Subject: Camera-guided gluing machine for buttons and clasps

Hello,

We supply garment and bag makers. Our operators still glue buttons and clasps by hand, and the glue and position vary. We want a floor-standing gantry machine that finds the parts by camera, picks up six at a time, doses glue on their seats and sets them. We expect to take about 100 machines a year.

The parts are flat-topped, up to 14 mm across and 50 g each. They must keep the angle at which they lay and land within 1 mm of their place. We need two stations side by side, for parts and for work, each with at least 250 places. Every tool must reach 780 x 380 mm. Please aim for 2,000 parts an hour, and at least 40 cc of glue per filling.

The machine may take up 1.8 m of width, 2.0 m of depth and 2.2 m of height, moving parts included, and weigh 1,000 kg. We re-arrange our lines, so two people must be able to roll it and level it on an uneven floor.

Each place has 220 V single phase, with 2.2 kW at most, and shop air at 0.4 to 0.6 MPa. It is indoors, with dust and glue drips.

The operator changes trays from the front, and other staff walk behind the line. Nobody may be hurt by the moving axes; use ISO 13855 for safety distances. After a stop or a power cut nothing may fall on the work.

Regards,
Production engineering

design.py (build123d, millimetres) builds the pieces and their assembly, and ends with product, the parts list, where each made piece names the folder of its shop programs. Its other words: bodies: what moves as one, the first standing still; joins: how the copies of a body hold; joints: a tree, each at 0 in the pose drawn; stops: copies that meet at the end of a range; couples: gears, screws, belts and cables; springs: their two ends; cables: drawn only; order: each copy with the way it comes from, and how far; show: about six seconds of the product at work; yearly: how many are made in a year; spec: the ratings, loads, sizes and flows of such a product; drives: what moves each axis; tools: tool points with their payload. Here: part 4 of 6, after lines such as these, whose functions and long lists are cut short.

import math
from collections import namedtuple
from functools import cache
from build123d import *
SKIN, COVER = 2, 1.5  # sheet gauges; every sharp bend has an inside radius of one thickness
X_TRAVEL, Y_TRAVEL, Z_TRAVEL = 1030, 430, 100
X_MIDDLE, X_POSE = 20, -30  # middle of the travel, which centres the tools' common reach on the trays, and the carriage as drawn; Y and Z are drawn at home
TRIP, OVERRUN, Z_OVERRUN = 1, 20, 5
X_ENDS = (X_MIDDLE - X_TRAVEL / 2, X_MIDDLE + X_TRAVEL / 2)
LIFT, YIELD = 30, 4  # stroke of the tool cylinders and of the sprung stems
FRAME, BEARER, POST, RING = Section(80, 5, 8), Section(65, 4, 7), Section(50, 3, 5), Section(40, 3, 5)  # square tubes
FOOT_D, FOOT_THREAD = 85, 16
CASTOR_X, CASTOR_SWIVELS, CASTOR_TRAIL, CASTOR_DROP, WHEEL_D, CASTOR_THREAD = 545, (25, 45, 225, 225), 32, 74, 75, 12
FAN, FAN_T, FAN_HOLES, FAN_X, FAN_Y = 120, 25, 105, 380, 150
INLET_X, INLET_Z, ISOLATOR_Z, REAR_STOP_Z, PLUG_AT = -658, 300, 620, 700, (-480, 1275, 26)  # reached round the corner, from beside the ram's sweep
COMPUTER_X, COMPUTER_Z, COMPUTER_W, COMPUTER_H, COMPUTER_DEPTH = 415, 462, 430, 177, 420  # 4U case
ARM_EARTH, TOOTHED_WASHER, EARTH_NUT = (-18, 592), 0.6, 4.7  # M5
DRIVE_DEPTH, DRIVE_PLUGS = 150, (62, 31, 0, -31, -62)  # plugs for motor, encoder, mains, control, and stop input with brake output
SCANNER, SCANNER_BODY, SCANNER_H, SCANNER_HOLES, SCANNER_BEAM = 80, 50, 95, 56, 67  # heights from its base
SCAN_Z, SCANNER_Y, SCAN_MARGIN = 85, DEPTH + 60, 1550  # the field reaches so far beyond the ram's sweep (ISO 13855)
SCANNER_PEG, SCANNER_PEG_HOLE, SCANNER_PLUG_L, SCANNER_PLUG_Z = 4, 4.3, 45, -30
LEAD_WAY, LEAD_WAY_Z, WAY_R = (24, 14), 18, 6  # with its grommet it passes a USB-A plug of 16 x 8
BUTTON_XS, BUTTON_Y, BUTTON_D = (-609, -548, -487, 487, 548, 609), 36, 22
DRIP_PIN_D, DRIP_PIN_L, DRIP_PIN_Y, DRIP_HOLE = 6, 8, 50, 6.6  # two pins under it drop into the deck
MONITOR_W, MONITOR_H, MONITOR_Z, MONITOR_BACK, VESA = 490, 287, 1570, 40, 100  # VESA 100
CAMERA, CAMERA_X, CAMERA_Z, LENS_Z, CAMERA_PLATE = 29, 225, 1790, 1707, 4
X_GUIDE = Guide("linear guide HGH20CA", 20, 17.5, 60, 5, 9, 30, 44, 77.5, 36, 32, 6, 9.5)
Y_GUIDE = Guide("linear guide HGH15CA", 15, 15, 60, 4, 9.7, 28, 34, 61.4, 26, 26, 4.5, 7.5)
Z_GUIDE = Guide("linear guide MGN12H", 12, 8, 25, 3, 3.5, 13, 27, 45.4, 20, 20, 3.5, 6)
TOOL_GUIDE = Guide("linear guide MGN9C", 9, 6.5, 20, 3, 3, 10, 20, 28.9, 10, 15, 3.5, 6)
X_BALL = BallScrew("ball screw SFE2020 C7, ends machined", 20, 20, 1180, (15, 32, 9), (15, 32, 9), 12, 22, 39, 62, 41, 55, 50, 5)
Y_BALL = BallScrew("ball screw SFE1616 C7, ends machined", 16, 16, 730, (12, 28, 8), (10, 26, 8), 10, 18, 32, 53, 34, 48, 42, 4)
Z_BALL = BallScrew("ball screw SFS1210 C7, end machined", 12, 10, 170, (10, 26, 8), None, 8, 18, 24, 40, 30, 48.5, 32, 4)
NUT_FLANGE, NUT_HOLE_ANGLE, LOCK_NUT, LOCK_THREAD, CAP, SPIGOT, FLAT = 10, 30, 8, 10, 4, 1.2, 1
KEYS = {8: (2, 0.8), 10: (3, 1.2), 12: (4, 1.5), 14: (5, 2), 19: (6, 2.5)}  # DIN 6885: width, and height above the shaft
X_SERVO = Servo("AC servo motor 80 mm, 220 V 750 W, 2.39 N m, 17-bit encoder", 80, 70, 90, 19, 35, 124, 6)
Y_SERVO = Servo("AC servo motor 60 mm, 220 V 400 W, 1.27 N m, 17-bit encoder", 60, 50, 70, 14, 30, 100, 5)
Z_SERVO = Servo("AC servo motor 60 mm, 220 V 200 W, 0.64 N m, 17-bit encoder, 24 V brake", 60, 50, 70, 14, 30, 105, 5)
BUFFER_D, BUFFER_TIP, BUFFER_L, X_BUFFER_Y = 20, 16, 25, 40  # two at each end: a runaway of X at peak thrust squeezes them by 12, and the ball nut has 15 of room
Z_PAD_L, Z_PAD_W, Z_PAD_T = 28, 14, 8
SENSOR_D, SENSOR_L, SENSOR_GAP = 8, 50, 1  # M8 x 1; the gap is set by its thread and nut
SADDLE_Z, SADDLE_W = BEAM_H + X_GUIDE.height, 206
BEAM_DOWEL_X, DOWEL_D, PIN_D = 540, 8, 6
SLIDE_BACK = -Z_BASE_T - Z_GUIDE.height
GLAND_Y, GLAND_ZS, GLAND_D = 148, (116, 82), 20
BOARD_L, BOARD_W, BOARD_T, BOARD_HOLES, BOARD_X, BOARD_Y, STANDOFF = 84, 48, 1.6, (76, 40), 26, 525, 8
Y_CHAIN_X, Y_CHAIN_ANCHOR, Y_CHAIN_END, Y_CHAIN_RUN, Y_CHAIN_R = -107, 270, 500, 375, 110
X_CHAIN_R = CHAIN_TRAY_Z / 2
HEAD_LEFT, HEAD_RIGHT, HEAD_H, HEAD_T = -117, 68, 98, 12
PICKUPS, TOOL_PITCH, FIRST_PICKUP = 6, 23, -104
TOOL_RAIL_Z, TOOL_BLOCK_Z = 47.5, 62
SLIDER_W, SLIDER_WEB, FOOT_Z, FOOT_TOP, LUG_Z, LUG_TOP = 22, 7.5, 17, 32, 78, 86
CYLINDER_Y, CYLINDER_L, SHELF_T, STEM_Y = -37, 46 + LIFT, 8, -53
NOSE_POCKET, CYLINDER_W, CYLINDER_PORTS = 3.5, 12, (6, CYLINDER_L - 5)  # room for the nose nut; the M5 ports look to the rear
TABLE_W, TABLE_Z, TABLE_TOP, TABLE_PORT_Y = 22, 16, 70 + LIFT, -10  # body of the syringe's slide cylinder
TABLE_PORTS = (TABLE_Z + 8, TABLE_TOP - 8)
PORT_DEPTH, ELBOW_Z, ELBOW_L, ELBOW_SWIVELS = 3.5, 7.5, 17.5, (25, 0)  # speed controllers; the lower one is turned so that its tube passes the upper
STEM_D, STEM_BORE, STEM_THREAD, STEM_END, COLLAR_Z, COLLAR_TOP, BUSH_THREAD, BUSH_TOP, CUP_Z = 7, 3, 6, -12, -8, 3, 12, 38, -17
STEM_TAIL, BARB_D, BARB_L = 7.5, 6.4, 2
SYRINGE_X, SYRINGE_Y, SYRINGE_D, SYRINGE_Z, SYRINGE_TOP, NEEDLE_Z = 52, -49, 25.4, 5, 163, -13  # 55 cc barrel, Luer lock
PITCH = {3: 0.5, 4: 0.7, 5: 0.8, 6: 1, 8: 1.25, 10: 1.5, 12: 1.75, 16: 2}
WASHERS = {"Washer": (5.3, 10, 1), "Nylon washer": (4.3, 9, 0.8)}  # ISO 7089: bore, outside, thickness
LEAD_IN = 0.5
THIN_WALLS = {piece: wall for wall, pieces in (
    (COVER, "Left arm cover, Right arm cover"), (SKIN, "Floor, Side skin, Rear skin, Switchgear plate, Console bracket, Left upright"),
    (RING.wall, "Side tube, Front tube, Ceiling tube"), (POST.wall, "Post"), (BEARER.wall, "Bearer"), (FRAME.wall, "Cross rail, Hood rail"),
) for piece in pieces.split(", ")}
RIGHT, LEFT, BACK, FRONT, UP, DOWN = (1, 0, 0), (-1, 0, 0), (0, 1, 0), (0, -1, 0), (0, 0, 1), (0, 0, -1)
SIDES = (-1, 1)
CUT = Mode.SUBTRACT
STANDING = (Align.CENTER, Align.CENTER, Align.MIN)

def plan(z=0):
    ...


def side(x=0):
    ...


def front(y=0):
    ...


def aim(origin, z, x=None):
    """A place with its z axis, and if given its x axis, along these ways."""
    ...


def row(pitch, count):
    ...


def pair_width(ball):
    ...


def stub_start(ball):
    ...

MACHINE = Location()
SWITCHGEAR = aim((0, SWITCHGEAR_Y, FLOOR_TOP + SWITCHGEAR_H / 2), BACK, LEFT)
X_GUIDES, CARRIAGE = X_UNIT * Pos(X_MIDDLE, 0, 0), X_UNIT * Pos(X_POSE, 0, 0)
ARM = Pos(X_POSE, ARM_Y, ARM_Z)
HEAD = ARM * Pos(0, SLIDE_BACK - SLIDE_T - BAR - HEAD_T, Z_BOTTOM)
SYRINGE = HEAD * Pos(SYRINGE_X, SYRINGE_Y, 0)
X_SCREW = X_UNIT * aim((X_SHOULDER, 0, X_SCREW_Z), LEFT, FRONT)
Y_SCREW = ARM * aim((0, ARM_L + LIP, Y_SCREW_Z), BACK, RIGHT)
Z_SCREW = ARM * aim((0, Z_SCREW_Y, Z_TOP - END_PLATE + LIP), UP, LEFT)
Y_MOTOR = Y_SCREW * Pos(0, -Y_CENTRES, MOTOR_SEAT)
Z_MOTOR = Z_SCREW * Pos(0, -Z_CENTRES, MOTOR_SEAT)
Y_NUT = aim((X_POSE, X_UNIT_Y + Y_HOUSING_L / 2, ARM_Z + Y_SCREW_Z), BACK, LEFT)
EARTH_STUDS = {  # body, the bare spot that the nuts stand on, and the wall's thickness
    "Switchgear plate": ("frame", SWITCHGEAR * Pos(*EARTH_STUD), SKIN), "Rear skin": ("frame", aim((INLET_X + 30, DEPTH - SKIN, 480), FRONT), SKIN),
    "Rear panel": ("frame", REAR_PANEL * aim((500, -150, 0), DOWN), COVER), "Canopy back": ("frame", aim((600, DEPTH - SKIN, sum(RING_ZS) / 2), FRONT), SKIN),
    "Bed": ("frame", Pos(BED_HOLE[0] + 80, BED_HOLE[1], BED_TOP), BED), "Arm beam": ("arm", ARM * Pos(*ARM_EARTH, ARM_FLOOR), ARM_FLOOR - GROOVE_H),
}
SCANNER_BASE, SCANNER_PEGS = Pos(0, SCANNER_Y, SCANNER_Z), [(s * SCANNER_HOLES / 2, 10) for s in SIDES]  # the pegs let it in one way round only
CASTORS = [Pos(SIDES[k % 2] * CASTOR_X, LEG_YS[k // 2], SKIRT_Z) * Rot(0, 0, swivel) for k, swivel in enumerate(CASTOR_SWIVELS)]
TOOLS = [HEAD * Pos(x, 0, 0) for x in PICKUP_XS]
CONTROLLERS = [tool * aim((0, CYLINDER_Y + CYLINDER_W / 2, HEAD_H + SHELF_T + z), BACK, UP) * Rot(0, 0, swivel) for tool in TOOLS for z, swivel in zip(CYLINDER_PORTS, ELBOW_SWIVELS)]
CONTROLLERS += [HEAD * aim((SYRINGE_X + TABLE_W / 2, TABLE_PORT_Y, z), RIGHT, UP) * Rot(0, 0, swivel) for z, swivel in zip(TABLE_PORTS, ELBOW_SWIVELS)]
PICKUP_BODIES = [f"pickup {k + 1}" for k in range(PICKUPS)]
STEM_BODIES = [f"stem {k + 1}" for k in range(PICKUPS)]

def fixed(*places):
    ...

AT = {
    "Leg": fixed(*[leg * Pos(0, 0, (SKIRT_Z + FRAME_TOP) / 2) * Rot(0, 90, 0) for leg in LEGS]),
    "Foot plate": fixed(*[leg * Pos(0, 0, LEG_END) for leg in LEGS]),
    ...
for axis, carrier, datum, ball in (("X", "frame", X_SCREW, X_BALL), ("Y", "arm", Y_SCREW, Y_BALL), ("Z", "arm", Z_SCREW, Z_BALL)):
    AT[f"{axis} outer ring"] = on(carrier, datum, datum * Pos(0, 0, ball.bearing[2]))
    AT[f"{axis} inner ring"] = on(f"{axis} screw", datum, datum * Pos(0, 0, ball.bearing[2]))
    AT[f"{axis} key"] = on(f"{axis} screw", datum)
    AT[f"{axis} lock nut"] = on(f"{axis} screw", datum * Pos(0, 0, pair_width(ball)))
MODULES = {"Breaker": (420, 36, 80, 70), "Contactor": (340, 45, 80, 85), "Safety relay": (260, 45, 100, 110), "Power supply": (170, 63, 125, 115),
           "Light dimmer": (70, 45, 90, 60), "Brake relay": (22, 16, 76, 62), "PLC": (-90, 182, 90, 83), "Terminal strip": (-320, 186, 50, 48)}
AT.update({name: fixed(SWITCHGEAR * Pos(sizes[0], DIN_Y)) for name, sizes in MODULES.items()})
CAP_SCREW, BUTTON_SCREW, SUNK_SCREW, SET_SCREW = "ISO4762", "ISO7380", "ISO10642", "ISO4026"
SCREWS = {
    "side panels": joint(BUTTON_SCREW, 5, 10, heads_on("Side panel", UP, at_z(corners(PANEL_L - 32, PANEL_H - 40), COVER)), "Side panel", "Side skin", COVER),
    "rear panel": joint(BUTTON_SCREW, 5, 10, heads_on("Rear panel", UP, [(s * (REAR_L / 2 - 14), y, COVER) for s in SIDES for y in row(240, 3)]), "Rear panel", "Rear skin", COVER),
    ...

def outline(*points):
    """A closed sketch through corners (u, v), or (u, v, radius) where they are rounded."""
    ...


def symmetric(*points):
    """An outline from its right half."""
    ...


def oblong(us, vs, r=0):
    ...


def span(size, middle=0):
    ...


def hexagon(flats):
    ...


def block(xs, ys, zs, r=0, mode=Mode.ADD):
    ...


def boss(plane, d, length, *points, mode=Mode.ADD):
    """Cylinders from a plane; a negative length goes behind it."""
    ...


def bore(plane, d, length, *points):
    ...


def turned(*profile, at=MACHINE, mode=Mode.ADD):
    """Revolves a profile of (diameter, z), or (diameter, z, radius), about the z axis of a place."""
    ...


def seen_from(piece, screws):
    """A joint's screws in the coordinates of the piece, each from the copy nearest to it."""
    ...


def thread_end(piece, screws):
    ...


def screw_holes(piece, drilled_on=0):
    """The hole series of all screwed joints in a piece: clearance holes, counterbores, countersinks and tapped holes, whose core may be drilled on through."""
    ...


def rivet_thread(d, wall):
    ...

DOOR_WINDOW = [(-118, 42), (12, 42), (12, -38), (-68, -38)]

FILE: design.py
def make_computer():
    with BuildPart() as part:
        extrude(front(COMPUTER_DEPTH) * oblong(span(COMPUTER_W), span(COMPUTER_H), 3), COMPUTER_DEPTH)
        block(span(COMPUTER_W + 10), (-28, 0), span(COMPUTER_H + 6), 6)
        with BuildSketch(front(-26)):  # the door's seam
            add(oblong((-202, 50), (-72, 66), 8))
            add(oblong((-200, 48), (-70, 64), 6), mode=CUT)
        extrude(amount=2, mode=CUT)
        extrude(front(-24) * outline(*DOOR_WINDOW), 4, mode=CUT)
        extrude(front(-24) * outline((-178, 42), (-160, 42), (-110, -38), (-178, -38)), 4, mode=CUT)
        with BuildSketch(front(-23)):
            with Locations((128, 4)), GridLocations(10, 58, 12, 2):
                Rectangle(6, 38)
        extrude(amount=5, mode=CUT)
        screw_holes("Computer")
    return part.part


def make_computer_window():
    with BuildPart() as part:
        extrude(front(-24) * outline(*DOOR_WINDOW), 2)
    return part.part


def make_computer_lock():
    with BuildPart() as part:
        turned((0, 0), (19, 0), (17, 6), (0, 6))
        extrude(side() * symmetric((3, 6), (3, 12), (9, 14, 2), (9, 30, 6)), 1, both=True)
    return part.part


def make_keyboard():
    with BuildPart() as part:
        block(span(400), span(132), (0, 15), 8)
        with Locations((-58, -48, 15)):
            Box(123, 16, 6, align=STANDING)
            with GridLocations(198, 0, 2, 1), GridLocations(24, 0, 3, 1):
                Box(21, 16, 6, align=STANDING)
        with Locations((138, -0.5, 15)), GridLocations(18, 19, 6, 6):
            Box(15, 16, 6, align=STANDING)
        with Locations((-58, 9, 15)), GridLocations(18, 19, 15, 5):
            Box(15, 16, 6, align=STANDING)
    return part.part


def make_mouse():
    with BuildPart() as part:
        for z, y, a, b in ((0, 0, 29, 54), (10, 0, 31, 56), (22, -4, 27, 47), (32, -9, 17, 30), (36, -11, 6, 11)):
            with BuildSketch(plan(z)):
                with Locations((0, y)):
                    Ellipse(b, a, rotation=90)
        loft()
        boss(side(-3), 20, 6, (28, 21))
    return part.part


def make_monitor():
    with BuildPart() as part:
        extrude(front() * oblong(span(MONITOR_W), span(MONITOR_H), 3), 5)
        extrude(front(-4) * oblong(span(476), span(268)), 1, mode=CUT)
        extrude(front(MONITOR_BACK) * oblong(span(MONITOR_W - 10), span(MONITOR_H - 10), 5), MONITOR_BACK)
        screw_holes("Monitor")
    return part.part


def make_camera():
    with BuildPart() as part:
        block(span(CAMERA), span(CAMERA), (0, 42), 2)
        bore(plan(), 25.4, 6)  # C-mount
        screw_holes("Camera")
    return part.part


def make_lens():
    end = LENS_Z - CAMERA_Z
    with BuildPart() as part:
        turned((0, 4), (25.4, 4), (25.4, 0), (28, 0), (28, -20), (34, -20), (34, -38), (40, -38), (40, -54), (37, -54), (37, -58), (40, -58), (40, end, 1), (34, end), (30, end + 4), (0, end + 2))
    return part.part


def make_light_bar():
    with BuildPart() as part:
        block(span(1040), (-2, 0), span(20))
        extrude(side() * outline((-2, -10), (-28, -10, 8), (-28, 10, 2), (-2, 10)), 500, both=True)
        screw_holes("Light bar")
    return part.part


def make_button_body():
    with BuildPart() as part:
        turned((0, 8), (23, 8), (23, 11), (27, 11), (29, 8), (29, 0), (BUTTON_D, 0), (BUTTON_D, -16), (19, -16), (19, -36), (0, -36))
    return part.part


def make_button_cap(d, top):
    with BuildPart() as part:
        turned((0, 8), (22, 8), (22, 12), (d, 12.5), (d, top, 1.5), (0, top))
    return part.part


def make_gland(grips):
    with BuildPart() as part:
        turned((0, -9), (GLAND_D, -9), (GLAND_D, 8), (23, 8), (23, 26, 5), (0, 26))
        extrude(hexagon(24), 5)
        extrude(plan(9) * hexagon(24), 9)
        bore(plan(-9), grips, 35)
    return part.part


def make_grommet(hole, t):
    with BuildPart() as part:
        turned((hole - 5, -1.5), (hole + 2, -1.5, 0.6), (hole + 2, 0), (hole, 0), (hole, t), (hole + 2, t), (hole + 2, t + 1.5, 0.6), (hole - 5, t + 1.5))
    return part.part


def make_oblong_grommet(way):
    with BuildPart() as part:
        for x, grow, length, mode in ((-1, 1.5, 1, Mode.ADD), (0, 0, COVER, Mode.ADD), (COVER, 1.5, 1, Mode.ADD), (-1, -1.5, COVER + 2, CUT)):
            extrude(side(x) * oblong(*[span(size + 2 * grow) for size in way], WAY_R + grow), length, mode=mode)
    return part.part


def make_mains_plug():
    with BuildPart() as part:
        turned((0, 0), (24, 0), (30, 24), (2 * PLUG_AT[2], 46), (2 * PLUG_AT[2], 84), (43.5, 84), (43.5, 121), (38, 121), (38, 84), (0, 84))
        with Locations((0, 0, 84)), PolarLocations(8.75, 3):
            Cylinder(2.5, 35, align=STANDING)
    return part.part


def make_toothed_washer():
    with BuildPart() as part:
        with BuildSketch():
            Circle(5)
            Circle(2.65, mode=CUT)
            with PolarLocations(5, 10):
                Rectangle(2.4, 0.8, mode=CUT)
        extrude(amount=TOOTHED_WASHER)
    return part.part


def make_standoff():
    with BuildPart() as part:
        extrude(hexagon(5.5), STANDOFF)
        boss(plan(), 3, -5)
        screw_holes("Standoff")
    return part.part


def make_din_rail():
    with BuildPart() as part:
        extrude(side() * symmetric((13.5, 0), (13.5, 6.5), (17.5, 6.5), (17.5, 7.5), (12.5, 7.5), (12.5, 1)), 470, both=True)
        screw_holes("DIN rail")
    return part.part


def make_module(name):
    _, w, h, depth = MODULES[name]
    with BuildPart() as part:
        extrude(side() * symmetric((17.5, 7.5), (17.5, 6.5), (17, 6.5), (17.5, 4), (h / 2, 4), (h / 2, depth - 16), (h / 2 - 14, depth - 16), (h / 2 - 14, depth, 2)), w / 2, both=True)
        block(span(w), (-20.5, -19), (4, 24), mode=CUT)  # frees the spring catch
        bore(plan(depth - 16), 5, -4, *[(x, s * (h / 2 - 7)) for x in row(9, int(w // 9)) for s in SIDES])  # terminal screws
    return part.part


def make_drive(piece, width):
    with BuildPart() as part:
        block(span(width), span(188), (0, 4), 3)
        block(span(width), span(160), (4, DRIVE_DEPTH), 2)
        with Locations(*[(width / 2, 0, 60 + z) for z in row(12, 8)]):  # cooling fins
            Box(24, 160, 7, mode=CUT)
        with Locations(*[(0, y, DRIVE_DEPTH) for y in DRIVE_PLUGS]):
            Box(16, 26, 12, align=STANDING)
        screw_holes(piece)
    return part.part


def make_mains_filter():
    with BuildPart() as part:
        block(span(84), span(30), (0, 2), 4)
        block(span(56), span(100), (0, 45), 3)
        screw_holes("Mains filter")
    return part.part


def make_isolator():
    with BuildPart() as part:
        block(span(62), span(62), (-60, -SKIN), 4)
        boss(plan(-SKIN), 40, 12)
        block(span(10), span(38), (10, 28), 3)
        screw_holes("Isolator")
    return part.part


def make_safety_scanner():
    with BuildPart() as part:
        block(span(SCANNER), span(SCANNER), (-SCANNER_BODY, 0), 8)
        turned((0, -SCANNER_BODY), (58, -SCANNER_BODY), (74, 10 - SCANNER_H), (74, -SCANNER_H, 3), (0, -SCANNER_H))  # window and cap
        boss(side(-SCANNER / 2), 15, -SCANNER_PLUG_L, (0, SCANNER_PLUG_Z))  # M12 socket with its keyed plug
        for peg in SCANNER_PEGS:
            turned((0, 0), (SCANNER_PEG, 0), (SCANNER_PEG, 4 - LEAD_IN), (SCANNER_PEG - 2 * LEAD_IN, 4), (0, 4), at=Pos(*peg))
        screw_holes("Safety scanner")
    return part.part


def make_fan():
    with BuildPart() as part:
        block(span(FAN), span(FAN), (-FAN_T, 0), 6)
        bore(plan(), FAN - 5, -FAN_T)
        boss(plan(-3), 42, -22)
        with Locations((0, 0, -14)), PolarLocations(39, 7):
            Box(40, 22, 1.5, rotation=(40, 0, 0))
        screw_holes("Fan")
    return part.part


# ---------------------------------------------------------------- parts list

S235, DC01, STAINLESS, ALUMINIUM = "mild steel S235", "steel DC01", "stainless steel 304", "aluminium 6061-T6"
WHITE, BLUE, BLACK, GREY = "#dededa paint", "#0868cc paint", "black plastic", "light grey plastic"
MADE = {name: {"folder": name.lower().replace(" ", "_"), "material": material, "finish": finish} for material, finish, names in (
    (S235, WHITE, "Leg, Foot plate, Castor rail, Long rail, Short rail, Cross rail, Hood rail, Bearer, Post, Sill, Side tube, Front tube, Ceiling tube, Cross tube, Strut, Roof rib, Camera plate"),
    (DC01, WHITE, "Floor, Front skin, Side skin, Rear skin, Air recess, Computer bracket, Console bracket, Left upright, Right upright, Monitor wall, Foot strip, Inner cheek"),
    (DC01, WHITE, "Gusset strip, Gusset cheek, Canopy back, Roof, Front fascia, Monitor bracket"),
    (DC01, BLUE, "Side panel, Rear panel, Rear cover, Vent cover, X side cover, Chain trough, Left arm cover, Right arm cover, Chain box, Z hood, Z hood cheek"),
    (S235, BLUE, "X top cover, Chain tray"),
    ("galvanised steel DX51D", "zinc steel", "Switchgear plate, Switchgear stay"),
    (S235, "dark grey paint", "Bed"),
    (STAINLESS, "stainless steel", "Deck, Keyboard shelf, Edge cap, Edge cheek, Drip tray, Side fascia, Arm lid, Stem spring"),
    ("stainless steel 303", "stainless steel", "Suction stem"),
    ("brass C360", "nickel", "Stem bush"),
    ("acrylic", "#e9ecf2 plastic", "Tray"),
    ("acrylic", "opal white plastic", "Ceiling"),
    ("FR4", "green plastic", "Valve board"),
    (ALUMINIUM, "aluminium", "Tray stop, Work plate, Plate peg, X beam, X bridge, X bearing block, X tail block, X bearing cap, X nut housing, Saddle, Riser, Carriage plate"),
    (ALUMINIUM, "aluminium", "Block pad, Y nut housing, Arm beam, Arm end plate, Y bearing cap, Z base, Z top plate, Z bearing cap, Z nut bracket, Z slide"),
    (ALUMINIUM, "aluminium", "Cross bar, Head spacer, Head plate, Cylinder shelf, Pickup slider, Syringe holder"),
    (S235, WHITE, "Scanner bracket"),
) for name in names.split(", ")}


def thread(male, d, start, end, pitch=None):
    start, end = [p if isinstance(p, tuple) else (0, 0, p) for p in (start, end)]
    return {"male": male, "d": d, "pitch": pitch or PITCH[d], "from": start, "to": end}


def tapped(piece):
    """The tapped holes of a bought unit that screws go into."""
    return [thread(False, s.d, where(head, 0, 0, -max(s.grip, 0)), where(head, 0, 0, -thread_end(piece, s) if s.grip > 0 else -s.length))
            for s in SCREWS.values() if piece in s.into for head in seen_from(piece, s)]


def where(place, *point):
    return tuple(round(v, 3) for v in (place * Pos(*point or (0, 0, 0))).position)


def heading(place):
    return tuple(round(v, 4) for v in place.z_axis.direction)


def buy(name, finish, grams, *threads, material=None):
    return {"bought": name, "finish": finish, "grams": grams, "threads": list(threads), **({"material": material} if material else {})}


MADE["Stem bush"]["threads"] = [thread(True, BUSH_THREAD, 0, FOOT_TOP - FOOT_Z - 2, 1)]
MADE["Pickup slider"]["threads"] = [thread(False, BUSH_THREAD, (0, STEM_Y, FOOT_TOP), (0, STEM_Y, FOOT_Z), 1), thread(False, 4, (0, CYLINDER_Y, LUG_TOP), (0, CYLINDER_Y, LUG_Z))]
FOOT, CASTOR, AIR = "levelling foot M16, pad 85 mm, 1000 kg", "swivel castor 75 mm, M12 stem, 300 kg", "air service unit G1/4 with back-flow regulator, gauge and slide valve, 1 MPa"
PC, BUTTON = "industrial computer 4U, 220 V 300 W", "push button 22 mm, 24 V 2 A, two contacts"
STOP = "emergency stop button 22 mm, latching, 24 V 2 A, two break contacts"
PEN, TABLE = f"pneumatic cylinder CJ2B10-{LIFT}, double acting, rubber bumpers", f"pneumatic slide cylinder MXH10-{LIFT}, rubber bumpers"
BARREL = "dispensing syringe barrel 55 cc with wiper piston, Luer lock"
BOUGHT = {
    "Levelling foot": buy(FOOT, "chrome", 750, thread(True, FOOT_THREAD, 42, 150)),
    "Foot pad": buy(FOOT, "#d8501e rubber", 40, material="rubber"),
    "Castor fork": buy(CASTOR, "zinc steel", 550, thread(True, CASTOR_THREAD, 0, 25)),
    "Castor wheel": buy(CASTOR, "#c9c9bd plastic", 110, material="PA6"),
    "Air set": buy(AIR, "black paint", 650),
    "Air bowl": buy(AIR, "#a9a9a4 plastic", 70),
    "Air gauge dial": buy(AIR, "white plastic", 5),
    "Air slide valve": buy(AIR, "#1585cf paint", 80),
    "Dump valve": buy("solenoid valve 3V210-08, 3/2 normally closed, G1/4, 24 V 3 W, with silencer", "aluminium", 220),
    "Computer": buy(PC, "black paint", 11000),
    "Computer window": buy(PC, "#3b2314 plastic", 20),
    "Computer lock": buy(PC, "chrome", 20),
    "Keyboard": buy("USB keyboard 5 V", BLACK, 480),
    "Mouse": buy("USB mouse 5 V", BLACK, 90),
    "Monitor": buy("panel monitor 21.5 inch, 24 V 25 W", "#1c1d21 plastic", 3600),
    "Camera": buy("machine vision camera 12 MP, 1.1 inch, USB3 5 V 3 W", "black paint", 80, thread(False, 25.4, 0, 6, 0.794)),
    "Lens": buy("C-mount lens 8 mm for 1.1 inch", "black paint", 140, thread(True, 25.4, 0, 4, 0.794)),
    "Light bar": buy("LED light bar 1 m, 24 V 18 W", "white plastic", 450),
    "Glue regulator": buy("precision air regulator, panel mount, 0.4 MPa", GREY, 140, thread(True, 28, -SKIN, 6, 1)),
    "Regulator nut": buy("panel nut M28x1", GREY, 8, thread(False, 28, 0, 4, 1)),
    "Pressure switch": buy("digital pressure switch 24 V with panel clips", GREY, 45, material="ABS"),
    "Button body": buy(BUTTON, "chrome", 40, thread(True, BUTTON_D, 0, -16, 1)),
    "Stop body": buy(STOP, "chrome", 45, thread(True, BUTTON_D, 0, -16, 1)),
    "Stop cap": buy(STOP, "#e23b35 plastic", 4),
    "Green cap": buy(BUTTON, "#22c76f plastic", 2),
    "Red cap": buy(BUTTON, "#ee5550 plastic", 2),
    "Amber cap": buy(BUTTON, "#f4b060 plastic", 2),
    "Button nut": buy("panel nut M22x1", "nickel", 5, thread(False, BUTTON_D, 0, 4, 1)),
    "DIN rail": buy("DIN rail 35 x 7.5, 940 long", "zinc steel", 330),
    "Breaker": buy("circuit breaker 2P C16, 230 V 16 A, DIN rail clip", "white plastic", 220, material="PA6"),
    "Contactor": buy("contactor 230 V 18 A, coil 24 V, DIN rail clip", GREY, 360, material="PA6"),
    "Safety relay": buy("safety relay, two channels for contacts or OSSD, monitored reset, four instant and two delayed contacts, 24 V, DIN rail clip", "#e8c520 plastic", 350, material="PA6"),
    "Power supply": buy("power supply 220 V to 24 V 10 A, DIN rail clip", GREY, 1000, material="PA6"),
    "Light dimmer": buy("LED dimmer 24 V 3 A, DIN rail clip", BLACK, 120, material="PA6"),
    "Brake relay": buy("interface relay 6 A with suppressor, coil 24 V, DIN rail clip", GREY, 60, material="PA6"),
    "PLC": buy("PLC 24 V, 32 inputs, 32 outputs, three pulse axes, DIN rail clip", "dark grey plastic", 850, material="PA6"),
    "Terminal strip": buy("terminal strip 20 ways with earth blocks and eight 3 A fuses, DIN rail clip", GREY, 260, material="PA6"),
    "X drive": buy("servo drive 220 V 750 W, 15 A peak", "dark grey plastic", 1400),
    "Y drive": buy("servo drive 220 V 400 W, 9 A peak", "dark grey plastic", 1000),
    "Z drive": buy("servo drive 220 V 200 W, 6 A peak, brake output", "dark grey plastic", 900),
    "Mains filter": buy("mains filter 250 V 16 A", "zinc steel", 350),
    "Isolator": buy("lockable isolator switch 2P 230 V 25 A", "#c8281e plastic", 190),
    "Safety scanner": buy(f"safety laser scanner, type 3, 270 degrees, 5 m, 60 ms, two OSSD outputs, 24 V 6 W, set to a safety distance of {SCAN_MARGIN}", "#e8c520 paint", 500),
    "Fan": buy("fan 120 mm, 24 V 4 W", BLACK, 160),
    **{piece: buy(f"cable gland M20x1.5, clamps {sizes} mm", BLACK, 12, thread(True, GLAND_D, 0, -9, 1.5), material="PA6")
       for piece, sizes in (("Gland", "10 to 14"), ("Mains gland", "6 to 12"), ("Air gland", "5 to 9"))},
    "Mains plug": buy("mains plug IEC 60309, 2P+E, 230 V 16 A", "#1f5fbf plastic", 120, material="PA6"),
    "Bed grommet": buy("rubber grommet for a 64 hole in a 15 plate", "black rubber", 12, material="rubber EPDM"),
    "Arm grommet": buy("rubber grommet strip for 1.5 sheet", "black rubber", 2, material="rubber EPDM"),
    "Foot nut": {"bought": f"ISO4035 M{FOOT_THREAD}"},
    "Gland nut": buy("gland lock nut M20x1.5", BLACK, 3, thread(False, GLAND_D, 0, 5, 1.5), material="PA6"),
    "Beam dowel": {"bought": f"ISO2338 {DOWEL_D}x20"},
    "X rail": buy(X_GUIDE.name, "steel", 2960),
    "X block": buy(X_GUIDE.name, "steel", 300),
    "Y rail": buy(Y_GUIDE.name, "steel", 1015),
    "Y block": buy(Y_GUIDE.name, "blackened steel", 180),
    "Z rail": buy(Z_GUIDE.name, "steel", 160),
    "Z block": buy(Z_GUIDE.name, "steel", 54),
    "Pickup rail": buy(TOOL_GUIDE.name, "steel", 28),
    "Pickup block": buy(TOOL_GUIDE.name, "steel", 16),
    "X screw": buy(X_BALL.name, "steel", 2820, thread(True, 15, pair_width(X_BALL) - 1, stub_start(X_BALL), 1)),
    "Y screw": buy(Y_BALL.name, "steel", 1100, thread(True, 12, pair_width(Y_BALL) - 1, stub_start(Y_BALL), 1)),
    "Z screw": buy(Z_BALL.name, "steel", 154, thread(True, 10, pair_width(Z_BALL) - 1, stub_start(Z_BALL), 1)),
    "X nut": buy(X_BALL.name, "steel", 420),
    "Y nut": buy(Y_BALL.name, "steel", 250),
    "Z nut": buy(Z_BALL.name, "steel", 120),
    "X motor": buy(X_SERVO.name, "black paint", 2100),
    "X rotor": buy(X_SERVO.name, "steel", 700),
    "Y motor": buy(Y_SERVO.name, "black paint", 1000),
    "Y rotor": buy(Y_SERVO.name, "steel", 350),
    "Z motor": buy(Z_SERVO.name, "black paint", 1050),
    "Z rotor": buy(Z_SERVO.name, "steel", 250),
    "X tail outer ring": {"bought": "BEARING 6002"},
    "X tail inner ring": {"bought": "BEARING 6002"},
    "Y tail outer ring": {"bought": "BEARING 6000"},
    "Y tail inner ring": {"bought": "BEARING 6000"},
    "Coupling": buy("jaw coupling 40 x 50, bores 12 and 19, keyed", "aluminium", 140),
    "Motor pulley": buy("timing pulley HTD 5M 24 teeth, one flange, hub, bore 14, keyed", "aluminium", 51),
    "Y pulley": buy("timing pulley HTD 5M 24 teeth, one flange, bore 10, keyed", "aluminium", 46),
    "Z pulley": buy("timing pulley HTD 5M 24 teeth, one flange, bore 8, keyed", "aluminium", 47),
    "Y belt": buy("timing belt HTD 270-5M-15", "black rubber", 16, material="rubber"),
    "Z belt": buy("timing belt HTD 230-5M-15", "black rubber", 14, material="rubber"),
    "Buffer": buy(f"urethane rubber buffer {BUFFER_D} x {BUFFER_L}, tapered, 90 Shore A, with M6 steel stud", "black rubber", 14, thread(True, 6, 0, -10)),
    "Z buffer": buy(f"self-adhesive urethane rubber buffer pad {Z_PAD_L} x {Z_PAD_W} x {Z_PAD_T}, 90 Shore A", "black rubber", 4, material="rubber"),
    "Sensor": buy("inductive sensor M8x1, 2 mm on all metals, 24 V PNP", "nickel", 16, thread(True, SENSOR_D, 0, SENSOR_L - 2, 1)),
    "Sensor nut": {"bought": "ISO4035 M8x1"},
    "Earth stud nut": {"bought": "ISO4032 M5"},
    "Toothed washer": buy("toothed lock washer DIN 6798 A 5.3", "zinc steel", 0.2),
    "Air grommet": buy("rubber grommet for a 14 hole, bore 9", "black rubber", 1, material="rubber EPDM"),
    "Lead grommet": buy("oval rubber grommet for a 24 x 14 hole", "black rubber", 1, material="rubber EPDM"),
    "Floor grommet": buy("rubber grommet for a 14 hole, bore 9", "black rubber", 1, material="rubber EPDM"),
    "Carriage dowel": {"bought": f"ISO2338 {PIN_D}x55"},
    "Arm dowel": {"bought": f"ISO2338 {PIN_D}x20"},
    "Drip tray pin": buy(f"weld pin ISO 13918 UT {DRIP_PIN_D} x {DRIP_PIN_L}", "stainless steel", 2, material=STAINLESS),
    "Cylinder nut": buy("mounting nut M8x1, 11 flats, 3 thick", "nickel", 1.5, thread(False, 8, 0, 3, 1)),
    "Rod nut": {"bought": "ISO4035 M4"},
    **{f"{axis} chain {part}": buy(f"cable drag chain 18 x 28, R{r:g}, end links with strain relief", BLACK, grams, material="PA6-GF30")
       for axis, r, part, grams in (("X", X_CHAIN_R, "fixed run", 360), ("X", X_CHAIN_R, "loop", 200), ("Y", Y_CHAIN_R, "fixed run", 240), ("Y", Y_CHAIN_R, "loop", 300))},
    "Ejector bank": buy("vacuum ejector bank, seven ejectors, the last with a setting needle", BLACK, 220),
    "Valve manifold": buy("solenoid valve manifold, six valves 3/2 normally open, one 3/2 normally closed and seven 5/2, 10 mm wide, 24 V 0.35 W, three supplies", GREY, 780),
    "Standoff": buy("hex standoff M3x8, male and female", "brass", 2, thread(True, 3, 0, -5)),
    "Throttle": buy("one-way air flow control valve, 4 mm push-in", BLACK, 30),
    "Speed controller": buy("air speed controller AS1201F-M5-23, meter-out elbow, 3.2 mm push-in", "white plastic", 7, thread(True, 5, 0, 0.5 - PORT_DEPTH)),
    "Line filter": buy("in-line filter for air and vacuum, 4 mm push-in", "white plastic", 6),
    "Tube union": buy("straight union, 4 mm push-in", BLACK, 4),
    "Pen cylinder": buy(PEN, "stainless steel", 24, thread(True, 8, 0, -SHELF_T, 1),
                        *[thread(False, 5, (0, CYLINDER_W / 2, z), (0, CYLINDER_W / 2 - PORT_DEPTH, z)) for z in CYLINDER_PORTS]),
    "Pen cylinder rod": buy(PEN, "stainless steel", 8, thread(True, 4, LUG_Z - HEAD_H - SHELF_T, LUG_Z - HEAD_H - SHELF_T + 15)),
    "Stem fitting": buy("push-in fitting M6 female, 4 mm tube, thread with sealant", "nickel", 12, thread(False, STEM_THREAD, 0, STEM_TAIL + 1)),
    "Suction cup": buy("suction cup 12 mm", "black rubber", 1, material="rubber NBR"),
    "Syringe cylinder": buy(TABLE, "aluminium", 100, *[thread(False, 5, (TABLE_W / 2, TABLE_PORT_Y, z), (TABLE_W / 2 - PORT_DEPTH, TABLE_PORT_Y, z)) for z in TABLE_PORTS]),
    "Syringe table": buy(TABLE, "aluminium", 45),
    "Syringe": buy(BARREL, "#dfe3e8 plastic", 75, material="PP"),
    "Syringe piston": buy(BARREL, "white plastic", 2, material="HDPE"),
    "Syringe adapter": buy("syringe air adapter 55 cc", "#0f8a4a plastic", 14, material="acetal (POM)"),
    "Needle": buy("dispensing needle 21 G x 1/4 inch, Luer lock", "#4a2aa8 plastic", 1, material="PP"),
}
for axis, ball, number in (("X", X_BALL, 7002), ("Y", Y_BALL, 7001), ("Z", Z_BALL, 7000)):
    seat_d, outside_d, _ = ball.bearing
    BOUGHT[f"{axis} outer ring"] = buy(f"angular contact ball bearing {number}, sealed", "steel", outside_d - 13)
    BOUGHT[f"{axis} inner ring"] = buy(f"angular contact ball bearing {number}, sealed", "steel", seat_d - 4)
    key_w = KEYS[ball.journal][0]
    BOUGHT[f"{axis} key"] = {"bought": f"parallel key DIN 6885 A {key_w} x {key_w} x {ball.stub - 4}", "finish": "steel", "material": "steel C45"}
    BOUGHT[f"{axis} lock nut"] = buy(f"self-locking shaft nut M{seat_d}x1", "blackened steel", seat_d, thread(False, seat_d, 0, LOCK_NUT, 1))
for name, entry in BOUGHT.items():
    if "threads" in entry:
        entry["threads"] += tapped(name)


def listed_copies(name, entry, places):
    BOUGHT[name] = entry
    before = len(AT.setdefault(name, []))
    AT[name] += places
    return [f"{name}-{before + k + 1}" for k in range(len(places))]


def rivet_nuts(d, wall, places):
    entry = {"bought": f"rivet nut M{d}, steel, knurled, flush head, grip {wall:g}", "finish": "zinc steel", "material": "cold-heading steel C10C", "set": True,
             "threads": [thread(False, d, *rivet_thread(d, wall))]}
    return listed_copies(f"Rivet nut M{d} grip {wall:g}", entry, places)


def nearest_copy(pieces, place):
    """The copy of one of these pieces that stands nearest to a place."""
    return min(((spot.position - place.position).length, f"{piece}-{k}") for piece in pieces for k, (_, spot) in enumerate(AT[piece], 1))[1]


def along_screws(screws, place):
    return [(body, head * place) for body, head in screws.places]


# Fasteners are listed by size, and each joint keeps its copies. On the axes and the head, threads without a lock nut go in with thread locker; no join is listed for it
SCREW_NAMES = {CAP_SCREW: "Cap screw", BUTTON_SCREW: "Button screw", SUNK_SCREW: "Countersunk screw", SET_SCREW: "Set screw"}
FASTENERS, UNDER_HEADS, NUTS, RIVETED = {}, {}, {}, {}
CASTOR_NUTS = rivet_nuts(CASTOR_THREAD, FRAME.wall, fixed(*[castor * aim((0, 0, 0), DOWN) for castor in CASTORS]))

for title, screws in SCREWS.items():
    size = f"M{screws.d}x{screws.length}"
    FASTENERS[title] = listed_copies(f"{SCREW_NAMES[screws.kind]} {size}", {"bought": f"{screws.kind} {size}", "finish": "stainless steel"}, screws.places)
    if screws.washer:
        entry = {"bought": f"{'ISO7089' if screws.washer == 'Washer' else 'NYLON'} M{screws.d}"}
        UNDER_HEADS[title] = listed_copies(screws.washer, entry, along_screws(screws, Pos(0, 0, -WASHERS[screws.washer][2])))
    if screws.nut:
        NUTS[title] = listed_copies(f"Stiff nut M{screws.d}", {"bought": f"ISO10511 M{screws.d}"}, along_screws(screws, aim((0, 0, -screws.grip), DOWN)))
    if screws.into[0] in THIN_WALLS:
        RIVETED[title] = rivet_nuts(screws.d, THIN_WALLS[screws.into[0]], along_screws(screws, Pos(0, 0, -screws.grip)))


def placed(piece, shape):
    return [place * shape for _, place in AT[piece]]


def copies(names):
    """Copy names from a list such as "Leg, Post-2": a piece's name stands for all of its copies."""
    return [copy for name in names.split(", ") for copy in ([f"{name}-{k + 1}" for k in range(len(AT[name]))] if name in AT else [name])]


def join(how, firsts, seconds):
    """Each of the first copies with each of the second."""
    return [[a, b, how] for a in copies(firsts) for b in copies(seconds)]


def pair(how, firsts, seconds):
    """The first copies with the second, one to one."""
    return [[a, b, how] for a, b in zip(copies(firsts), copies(seconds), strict=True)]


def bodies():
    found = {}
    for piece, places in AT.items():
        for k, (body, _) in enumerate(places):
            found.setdefault(body, []).append(f"{piece}-{k + 1}")
    return found


# Tubes are MIG welded; skins are stitch welded from inside, and their outer seams TIG welded and ground
# Screw holes that lie in several members of a weldment, and meet one piece, are drilled in a jig after welding
JOINS = [
    *pair("weld", "Leg", "Foot plate"),
    *join("weld", "Leg-1, Leg-2", "Castor rail-1, Long rail-1, Front skin"), *join("weld", "Leg-3, Leg-4", "Castor rail-2, Long rail-2, Rear skin"),
    *join("weld", "Leg-1, Leg-3", "Short rail-1, Hood rail-1, Side skin-1"), *join("weld", "Leg-2, Leg-4", "Short rail-2, Hood rail-2, Side skin-2"),
    *join("weld", "Cross rail-1, Cross rail-2", "Castor rail"), *join("weld", "Floor", "Castor rail"), *join("weld", "Cross rail-3, Cross rail-4", "Long rail, Bearer"),
    *join("weld", "Front skin", "Air recess, Console bracket, Side skin"), *join("weld", "Floor", "Computer bracket"), *join("weld", "Castor rail-2", "Scanner bracket"),
    *join("weld", "Post-1, Post-3", "Sill-1, Side tube-1, Left upright"), *join("weld", "Post-2, Post-4", "Sill-2, Side tube-2, Right upright"),
    *join("weld", "Strut-1, Strut-3, Strut-5", "Side tube-1, Side tube-3"), *join("weld", "Strut-2, Strut-4, Strut-6", "Side tube-2, Side tube-4"),
    *join("weld", "Strut-1, Strut-2, Front fascia", "Front tube"), *join("weld", "Right upright", "Side tube-2, Side tube-4"), *join("weld", "Side tube-1, Side tube-2", "Ceiling tube, Cross tube-1"),
    *join("weld", "Side tube-3, Side tube-4", "Cross tube-2, Cross tube-3"), *join("weld", "Roof rib", "Front tube-2, Cross tube-2, Cross tube-3, Roof"),
    *join("weld", "Monitor wall", "Post-1, Post-2, Monitor bracket, Inner cheek"), *join("weld", "Canopy back", "Cross tube-1, Cross tube-2"),
    *pair("weld", "Foot strip, Foot strip", "Left upright, Right upright, Inner cheek"), *pair("weld", "Gusset strip, Gusset strip", "Left upright, Right upright, Gusset cheek"),
    *join("weld", "Camera plate", "Ceiling tube-1"), *join("weld", "Deck", "Keyboard shelf"), *pair("weld", "Edge cap", "Edge cheek"),
    *join("weld", "Z hood", "Z hood cheek"), *join("weld", "Chain box", "Left arm cover"), *join("weld", "Chain trough", "Chain tray"), *join("weld", "Drip tray", "Drip tray pin"),
    *join("glue", "Z buffer", "Z base"),
    *[[nut, nearest_copy(SCREWS[title].into, head), "stake"] for title, nuts in RIVETED.items() for nut, (_, head) in zip(nuts, SCREWS[title].places)],
    *[[nut, nearest_copy(["Castor rail"], castor), "stake"] for nut, castor in zip(CASTOR_NUTS, CASTORS)],
    # Dowels (m6 in blind H7 holes) and tail bearings (on k5, under their caps) are light drive fits, drawn at their nominal size
    *join("press", "Bed", "Beam dowel"), *join("press", "Saddle", "Carriage dowel"), *join("press", "Arm beam", "Arm dowel"),
    *pair("press", "X tail inner ring, Y tail inner ring", "X screw, Y screw"),
    # The adapter's hooks take the air's thrust and its O-ring keeps it from turning; the needle's Luer taper is drawn tight by its lock thread
    *join("press", "Syringe", "Syringe adapter, Needle"),
    *pair("snap", "Suction cup", "Suction stem"), *join("snap", "Bed grommet", "Bed"), *join("snap", "Arm grommet", "Left arm cover"), *join("snap", "Floor grommet", "Floor"),
    *join("snap", ", ".join(MODULES), "DIN rail"), *join("snap", "Pressure switch", "Monitor wall"), *join("snap", "Air grommet", "Air recess"), *join("snap", "Lead grommet", "Keyboard shelf"),
    *join("rests", "Tray, Drip tray", "Deck"), *join("rests", "Keyboard, Mouse", "Keyboard shelf"), *join("rests", "Plate peg", "Tray-2"),
]

# ---------------------------------------------------------------- order of assembly


def put(names, way=None, travel=200):
    return {"put": copies(names), **({"from": way, "travel": travel} if way else {})}


def group(name, steps, way, travel=200):
    return [{"group": name, "steps": steps}, {"put": [f"@{name}"], "from": way, "travel": travel}]


def on_their_axes(title, names, travel, brought=()):
    ways = {}
    for copy, (_, head) in zip(names, SCREWS[title].places):
        ways.setdefault(heading(head), []).append(copy)
    return [{"put": together, "path": [[travel * v for v in way], *brought]} for way, together in ways.items()]


def fasten(*titles, brought=()):
    """Fits the washers, screws and nuts of these joints, each along its own axis; brought: the further moves to where they are outside."""
    steps = []
    for title in titles:
        travel = SCREWS[title].length + SCREWS[title].sunk + 12
        steps += on_their_axes(title, UNDER_HEADS.get(title, ()), travel, brought) + on_their_axes(title, FASTENERS[title], travel, brought) + on_their_axes(title, NUTS.get(title, ()), -200)
    return steps


def set_nuts(*titles, brought=()):
    return [step for title in titles for step in on_their_axes(title, RIVETED[title], 60, brought)]


def bearing_pair(axis, way, turns=(1, 2)):
    return [put(f"{axis} outer ring-{k}, {axis} inner ring-{k}", way, 55) for k in turns]


def thrust_bearings(axis, way):
    return [*bearing_pair(axis, way), put(f"{axis} lock nut", way, 40), put(f"{axis} bearing cap-1", way, 40), *fasten(f"{axis} cap")]


def belt_drive(axis, motor_pulley, way):
    """The belt goes over the open side of the screw's pulley, and the motor's pulley, hub first, into the slack belt."""
    return [put(f"{axis} pulley", way), *fasten(f"{axis} pulley"), put(f"{axis} belt", way), put(motor_pulley, way)]


def earth_stud(piece, brought=()):
    first, title = 2 * list(EARTH_STUDS).index(piece), f"{piece} earth"
    return fasten(title) + [step for k in (1, 2) for name in ("Toothed washer", "Earth stud nut") for step in on_their_axes(title, [f"{name}-{first + k}"], -100, brought)]


CABINET_STEPS = [
    put("Leg"), put("Foot plate", DOWN), put("Castor rail", DOWN), put("Short rail, Cross rail-1, Cross rail-2", DOWN), *set_nuts("switchgear plate", brought=[[0, 0, 700]]),
    put("Floor", UP, 700), put("Computer bracket", UP, 700), *set_nuts("dump valve", brought=[[0, 0, 700]]),
    put("Long rail", UP), put("Hood rail, Cross rail-3, Cross rail-4", UP), put("Bearer", UP),
    *group("front", [put("Front skin"), put("Air recess", BACK), put("Console bracket", UP)], FRONT),
    put("Rear skin", BACK), put("Side skin-1", LEFT), put("Side skin-2", RIGHT), put("Scanner bracket", DOWN),
    *set_nuts("side panels", "rear panel", "bed", "left sill", "right sill"), *set_nuts("consoles", brought=[[0, 0, 100]]), *set_nuts("stay heads", brought=[[0, 600, 0]]), put(", ".join(CASTOR_NUTS), DOWN),
    put("Foot nut", DOWN), *[put(f"Levelling foot-{k}, Foot pad-{k}", DOWN) for k in range(1, 5)], *[put(f"Castor fork-{k}, Castor wheel-{k}", DOWN) for k in range(1, 5)],
    put("Air grommet", FRONT), put("Air set, Air bowl, Air gauge dial, Air slide valve", FRONT), *fasten("air set"),
    put("Computer, Computer window, Computer lock", FRONT, 560), *fasten("computer", brought=[[0, 0, 150], [-300, 0, 0], [0, 1200, 0]]),
    put("Stop body-2, Stop cap-2", BACK), put("Button nut-7", FRONT),
    put("Isolator", FRONT), *fasten("isolator"), put("Mains gland, Air gland", BACK), put("Gland nut-4, Gland nut-5", FRONT), *earth_stud("Rear skin", [[0, -200, 0], [-300, 0, 0]]),
    {"put": copies("Dump valve"), "path": [[0, 0, 100], [-300, 0, 0]]}, *fasten("dump valve", brought=[[0, 0, 100], [-300, 0, 0]]),
    {"put": copies("Floor grommet"), "path": [[0, 0, 100], [0, 300, 0]]}, {"put": copies("Safety scanner"), "path": [[0, 0, -10], [0, 200, 0]]}, *fasten("scanner"),
]
# The bed is levelled and screwed down first, and the X axis is then built on it from above
X_STEPS = [
    *group("bed", [put("Bed"), put("Beam dowel", UP), *fasten("bed jacks"), *earth_stud("Bed"), put("Bed grommet", UP)], UP), *fasten("bed"),
    put("X beam", UP), *fasten("X beams"), put("X rail", UP), *fasten("X rails"), put("X block-1, X block-2", LEFT, 780), put("X block-3, X block-4", RIGHT, 780),
    *group("X screw", [put("X screw, X nut"), put("X nut housing", LEFT, 700), *fasten("X nut"),
                       *group("X thrust", [put("X bearing block"), *bearing_pair("X", RIGHT, (2, 1)), put("X bearing cap-1", RIGHT), *fasten("X cap")], LEFT), put("X lock nut", LEFT),
                       put("X bearing cap-2", RIGHT), put("X tail outer ring, X tail inner ring", RIGHT), put("X tail block", RIGHT), *fasten("X tail cap"),
                       {"put": copies("X key"), "path": [[0, 8, 0], [-100, 0, 0]]}, put("Coupling", LEFT), put("X motor, X rotor", LEFT), *fasten("X motor"), *fasten("coupling", brought=[[0, 0, 40]])], UP),
    *fasten("X bearing block", "X tail block"), put("Sensor-1, Sensor-2, Sensor-3", BACK), put("Sensor nut-1, Sensor nut-2, Sensor nut-3", BACK),
    put("Saddle", UP), *fasten("X blocks", "X nut housing"), put("X bridge", UP), *fasten("X bridges"), put("Buffer-1, Buffer-2", RIGHT, 30), put("Buffer-3, Buffer-4", LEFT, 30),
    put("X side cover-1", FRONT), {"put": ["X side cover-2"], "path": [[0, 22, 0], [0, 0, 200]]}, *fasten("X side covers"), put("Riser", UP),
]
HEAD_STEPS = [
    put("Head plate"), put("Pickup rail", FRONT), *fasten("pickup rails"), put("Pickup block", UP), put("Pickup slider", FRONT), *fasten("sliders"),
    put("Stem bush", UP, 22), put("Stem spring", DOWN), put("Suction stem", DOWN), put("Stem fitting", UP), put("Suction cup", DOWN),
    *group("cylinders", [put("Cylinder shelf"), *[put(f"Pen cylinder-{k + 1}, Pen cylinder rod-{k + 1}", UP) for k in range(PICKUPS)], put("Cylinder nut", DOWN), put("Rod nut", DOWN)], UP),
    *fasten("shelf"),
    put("Syringe cylinder, Syringe table", FRONT), *fasten("syringe cylinder"), put("Syringe holder", FRONT), *fasten("syringe holder"),
    *[put(f"Speed controller-{k}", heading(port), 60) for k, port in enumerate(CONTROLLERS, 1)],
    put("Cross bar, Head spacer", BACK), put("Z slide", BACK), *fasten("head"), put("Z rail", BACK), *fasten("Z rails"),
]
Z_STEPS = [
    put("Z base"), put("Z block", FRONT), *fasten("Z blocks"), put("Sensor-6, Sensor-7", BACK), put("Sensor nut-6, Sensor nut-7", BACK), put("Z buffer", BACK),
    *group("Z drive", [put("Z screw, Z nut"), put("Z nut bracket", DOWN), *fasten("Z nut"), put("Z top plate", UP), *thrust_bearings("Z", UP),
                       put("Z motor, Z rotor", DOWN), *fasten("Z motor"), put("Z key", RIGHT), *belt_drive("Z", "Motor pulley-2", UP)], BACK),
    *fasten("Z top plate"),
]
ARM_STEPS = [
    put("Arm beam"), put("Y rail", DOWN), *fasten("Y rails"), put("Y block-2, Y block-4", FRONT, 320), put("Y block-1, Y block-3", FRONT),
    put("Sensor-4, Sensor-5", UP), put("Sensor nut-4, Sensor nut-5", UP), *earth_stud("Arm beam"),
    *group("Z unit", Z_STEPS, UP), put("Arm dowel-1, Arm dowel-2", FRONT), *fasten("Z base"),
    {"group": "Y screw", "steps": [put("Y screw, Y nut"), put("Y nut housing", FRONT, 250), *fasten("Y nut"), put("Z bearing cap-2", FRONT), put("Y tail outer ring, Y tail inner ring", FRONT)]},
    {"put": ["@Y screw"], "path": [[0, 15, 0], [0, 0, -150]]}, *fasten("Y tail cap", brought=[[0, 0, -150]]),
    *group("Y drive", [put("Arm end plate"), put("Y motor, Y rotor", FRONT), *fasten("Y motor")], BACK),
    put("Arm dowel-3, Arm dowel-4", BACK), *fasten("end plate"), *thrust_bearings("Y", BACK), put("Y key", LEFT), *belt_drive("Y", "Motor pulley-1", BACK), *fasten("motor pulleys"),
    put("Block pad", DOWN), put("Carriage plate", DOWN), *fasten("Y blocks", "Y nut housing"),
    put("Buffer-5, Buffer-7", FRONT, 15), put("Buffer-6, Buffer-8", BACK, 30),
    put("Ejector bank, Valve manifold, Standoff", UP), *fasten("ejectors", "manifold"), put("Valve board", UP), *fasten("boards"),
]
HOOD_STEPS = [
    put("Post"), put("Sill", DOWN), put("Side tube-1, Side tube-2", UP), put("Ceiling tube, Cross tube-1", UP), put("Strut", UP), put("Camera plate", UP),
    put("Side tube-3, Side tube-4", UP), put("Cross tube-2, Cross tube-3", UP), put("Front tube", FRONT), put("Roof rib", UP), put("Roof", UP), put("Canopy back", BACK), put("Front fascia", FRONT),
    *group("wall", [put("Monitor wall"), put("Monitor bracket", BACK), put("Inner cheek", DOWN, 600), put("Foot strip", DOWN)], DOWN, 1100),
    *group("left side", [put("Left upright"), put("Gusset strip-1", RIGHT), put("Gusset cheek-1", RIGHT)], LEFT),
    *group("right side", [put("Right upright"), put("Gusset strip-2", LEFT), put("Gusset cheek-2", LEFT)], RIGHT),
    *set_nuts("side fascia", "fascia corner", "rear cover", "vent"), *set_nuts("ceiling", "lights", brought=[[0, 0, -100], [0, -900, 0]]), *earth_stud("Canopy back", [[0, -60, 0], [0, 0, -1200]]),
]
ORDER = [
    *CABINET_STEPS, *X_STEPS,
    *group("arm", ARM_STEPS, UP), put("Carriage dowel", UP), *fasten("risers"),
    *group("head", HEAD_STEPS, UP, 350), *fasten("Z nut bracket"),
    *group("syringe", [put("Syringe, Syringe piston"), put("Needle", DOWN), {**put("Syringe adapter", UP), "turn": {"at": where(SYRINGE), "axis": UP, "angle": 90}}], UP), *fasten("syringe"),
    put("X chain fixed run", UP, 20), *fasten("X chain anchor"),
    *group("chain tray", [put("Chain tray"), put("Chain trough", DOWN), put("X chain loop", LEFT), put("Y chain fixed run", UP), *fasten("X chain end", "Y chain anchor")], LEFT), *fasten("chain tray"),
    *group("left cover", [put("Left arm cover"), put("Chain box", LEFT), put("Arm grommet", RIGHT), put("Gland-1", LEFT), put("Gland nut-1", RIGHT),
                          put("Y chain loop", BACK), *fasten("Y chain end")], LEFT),
    *group("right cover", [put("Right arm cover"), put("Gland-2, Gland-3", RIGHT), put("Gland nut-2, Gland nut-3", LEFT)], RIGHT), *fasten("arm covers"),
    *set_nuts("arm lid", "Z hood"), put("Arm lid", BACK, 900), *fasten("arm lid"),
    *group("Z hood", [put("Z hood"), put("Z hood cheek-1", LEFT), put("Z hood cheek-2", RIGHT), put("Throttle", RIGHT), *fasten("throttle")], UP, 250), *fasten("Z hood"),
    put("Line filter, Tube union", UP),
    *group("hood", HOOD_STEPS, UP, 600), *fasten("left sill", brought=[[0, 0, 300], [150, 0, 0], [0, 1000, 0]]), *fasten("right sill", brought=[[0, 0, 300], [-150, 0, 0], [0, 1000, 0]]),
    put("X top cover", LEFT, 1520), *fasten("X top cover", brought=[[0, 0, 100], [0, 1000, 0]]),
    put("Monitor", FRONT), *fasten("monitor"), put("Glue regulator", BACK), put("Regulator nut", FRONT), put("Pressure switch", FRONT),
    put("Camera", DOWN), *fasten("camera"), put("Light bar", DOWN), *fasten("lights", brought=[[0, 0, -200]]),
    {"put": copies("Ceiling"), "path": [[0, 0, -12], [0, -850, 0]]}, *fasten("ceiling", brought=[[0, -800, 0]]), put("Lens", DOWN),
    put("Side fascia", (-1, -1, 0)), *fasten("side fascia", "fascia corner"),
    put("Rear cover", BACK, 500), *fasten("rear cover"), put("Vent cover", LEFT), *fasten("vent"),
    *group("deck", [put("Deck"), put("Keyboard shelf", DOWN), put("Lead grommet", FRONT),
                    put("Stop body-1, Stop cap-1", UP), *[put(f"Button body-{k + 1}, {cap}", UP) for k, cap in enumerate(copies("Green cap-1, Red cap-1, Green cap-2, Amber cap, Red cap-2"))],
                    put(", ".join(copies("Button nut")[:-1]), DOWN)], UP, 100),
    *fasten("deck", "consoles"),
    *group("left edge", [put("Edge cap-1"), put("Edge cheek-1", LEFT)], UP), *group("right edge", [put("Edge cap-2"), put("Edge cheek-2", RIGHT)], UP), *fasten("edge caps"),
    put("Tray stop", UP, 50), *fasten("tray stops"),
    {"group": "switchgear", "steps": [put("Switchgear plate"), *set_nuts("DIN rail", "drives", "filter", "stay feet"), *earth_stud("Switchgear plate"),
                                      put("DIN rail, X drive, Y drive, Z drive, Mains filter", BACK), *fasten("DIN rail", "drives", "filter"), put(", ".join(MODULES), BACK)]},
    {"put": ["@switchgear"], "path": [[0, 0, 30], [0, 450, 0]]}, *fasten("switchgear plate", brought=[[0, -60, 60], [1300, 0, 0]]),
    {"put": copies("Switchgear stay"), "path": [[0, 0, -25], [0, 900, 0]]}, *fasten("stay heads", brought=[[0, -60, 0], [0, 0, -150], [1300, 0, 0]]), *fasten("stay feet", brought=[[0, 900, 0]]),
    *group("rear panel", [put("Rear panel"), *earth_stud("Rear panel"), put("Fan", FRONT), *fasten("fans")], BACK), *fasten("rear panel"),
    put("Side panel-1", LEFT), put("Side panel-2", RIGHT), *fasten("side panels"),
    put("Tray, Keyboard, Mouse", UP, 60), *group("drip tray", [put("Drip tray"), put("Drip tray pin", DOWN)], UP, 60),
    *group("work plate", [put("Work plate"), put("Plate peg", DOWN), *fasten("pegs")], UP, 60), put("Mains plug", BACK, 600),
]

# ---------------------------------------------------------------- motion


def slide(name, carrier, moves, place, axis, low, high, **more):
    return {"name": name, "type": "slide", "on": carrier, "moves": moves, "at": where(place), "axis": axis, "range": [low, high], **more}


def spindle(body, carrier, place):
    return {"name": body, "type": "hinge", "on": carrier, "moves": body, "at": where(place), "axis": heading(place)}


def stop(name, at, between):
    return {"joint": name, "at": at, "between": copies(between)}


def servo_drive(axis, newton_metres, ball, speed, **more):
    thrust = round(0.85 * math.tau * newton_metres / ball.lead * 1000)
    return {"joint": axis, "by": [f"{axis} motor-1", f"{axis} rotor-1"], "rated": thrust, "peak": 3 * thrust, "speed": speed, **more}


def pickups(stroke):
    return {body: stroke for body in PICKUP_BODIES}


# From buffer to buffer; the controller works within the travel, inside the limits
X_RANGE, Y_RANGE, Z_RANGE = (X_ENDS[0] - OVERRUN - X_POSE, X_ENDS[1] + OVERRUN - X_POSE), (-OVERRUN, Y_TRAVEL + OVERRUN), (-Z_OVERRUN, Z_TRAVEL + Z_OVERRUN)
JOINTS = [
    slide("X", "frame", "carriage", CARRIAGE * Pos(0, 0, SADDLE_Z), RIGHT, *X_RANGE),
    slide("Y", "carriage", "arm", Y_NUT, FRONT, *Y_RANGE),
    slide("Z", "arm", "head", ARM * Pos(0, SLIDE_BACK, 0), DOWN, *Z_RANGE),
    slide("syringe", "head", "syringe", HEAD * Pos(SYRINGE_X, -13, 50), DOWN, 0, LIFT),
    *[slide(body, "head", body, tool * Pos(0, 0, TOOL_BLOCK_Z), DOWN, 0, LIFT) for body, tool in zip(PICKUP_BODIES, TOOLS)],
    *[slide(stem, body, stem, tool * Pos(0, STEM_Y, FOOT_TOP), UP, 0, YIELD) for body, stem, tool in zip(PICKUP_BODIES, STEM_BODIES, TOOLS)],
    spindle("X screw", "frame", X_SCREW), spindle("Y screw", "arm", Y_SCREW), spindle("Y rotor", "arm", Y_MOTOR), spindle("Z screw", "arm", Z_SCREW), spindle("Z rotor", "arm", Z_MOTOR),
    *[spindle(body, "frame", axle) for body, axle in AT["Castor wheel"]],
]
STOPS = [
    stop("X", X_RANGE[0], "Saddle, Buffer-1"), stop("X", X_RANGE[1], "Saddle, Buffer-3"),
    stop("Y", Y_RANGE[0], "Z base, Buffer-5"), stop("Y", Y_RANGE[1], "Arm end plate, Buffer-6"),
    stop("Z", Z_RANGE[0], "Z nut bracket, Z buffer-2"), stop("Z", Z_RANGE[1], "Z nut bracket, Z buffer-1"),
    *[stop("syringe", at, "Syringe table, Syringe cylinder") for at in (0, LIFT)],
    *[stop(body, at, f"Pen cylinder rod-{k}, Pen cylinder-{k}") for k, body in enumerate(PICKUP_BODIES, 1) for at in (0, LIFT)],
    *[stop(body, at, f"{piece}-{k}, Stem bush-{k}") for k, body in enumerate(STEM_BODIES, 1) for at, piece in ((0, "Stem fitting"), (YIELD, "Suction stem"))],
]
COUPLES = [
    *[{"follows": f"{axis} screw", "drive": axis, "ratio": hand * 360 / ball.lead, "between": [f"{axis} screw-1", f"{axis} nut-1"], "unit": True}
      for axis, ball, hand in (("X", X_BALL, 1), ("Y", Y_BALL, -1), ("Z", Z_BALL, 1))],
    *[{"follows": f"{axis} rotor", "drive": f"{axis} screw", "between": [f"Motor pulley-{k}", f"{axis} pulley-1"], "belt": f"{axis} belt-1"} for k, axis in enumerate("YZ", 1)],
]
DRIVES = [
    servo_drive("X", 2.39, X_BALL, 500), servo_drive("Y", 1.27, Y_BALL, 500), servo_drive("Z", 0.64, Z_BALL, 300, brake=True),
    # 10 mm bores at 0.4 and 0.6 MPa, less the rod's area. The speed controllers set 200 mm/s, at which the syringe's 0.28 kg brings 0.006 J to a bumper that takes 0.025
    {"joint": "syringe", "by": copies("Syringe cylinder, Syringe table"), "rated": 26, "peak": 39, "speed": 200},
    *[{"joint": body, "by": [f"Pen cylinder-{k}", f"Pen cylinder rod-{k}"], "rated": 26, "peak": 39, "speed": 200} for k, body in enumerate(PICKUP_BODIES, 1)],
]
SHOW = [
    {"move": {"X": -3.5, "Y": 337.5}, "seconds": 1.1},
    {"move": {"Z": 81.5, **pickups(LIFT)}, "seconds": 0.5},
    {"move": {"Z": 40, **pickups(0)}, "seconds": 0.4},
    {"move": {"X": 212, "Y": 250}, "seconds": 0.9},
    {"move": {"Z": 69.5, "syringe": LIFT}, "seconds": 0.4},
    {"move": {"X": 327}, "seconds": 0.7},
    {"move": {"X": 368, "Y": 246, "Z": 50, "syringe": 0}, "seconds": 0.4},
    {"move": {"Z": 63.5, **pickups(LIFT)}, "seconds": 0.4},
    {"move": {"Z": 0, **pickups(0)}, "seconds": 0.5},
    {"move": {"X": 0, "Y": 0}, "seconds": 1.2},
]

# ---------------------------------------------------------------- cables and air lines

POWER, SIGNAL, MOTOR_LEAD, EARTH, AIR_LINE, PALE_TUBE = "black rubber", "grey rubber", "#e07a1e rubber", "#9ab81e rubber", "#2a8fe0 plastic", "white plastic"


def via(body, datum, *points):
    """Corners of a cable's way: (x, y, z), or (x, y, z, bend radius)."""
    return [(body, Vector(where(datum, *p[:3])), p[3:]) for p in points]


def still(*points):
    return via("frame", MACHINE, *points)


def wired(*points):
    return via("frame", SWITCHGEAR, *points)
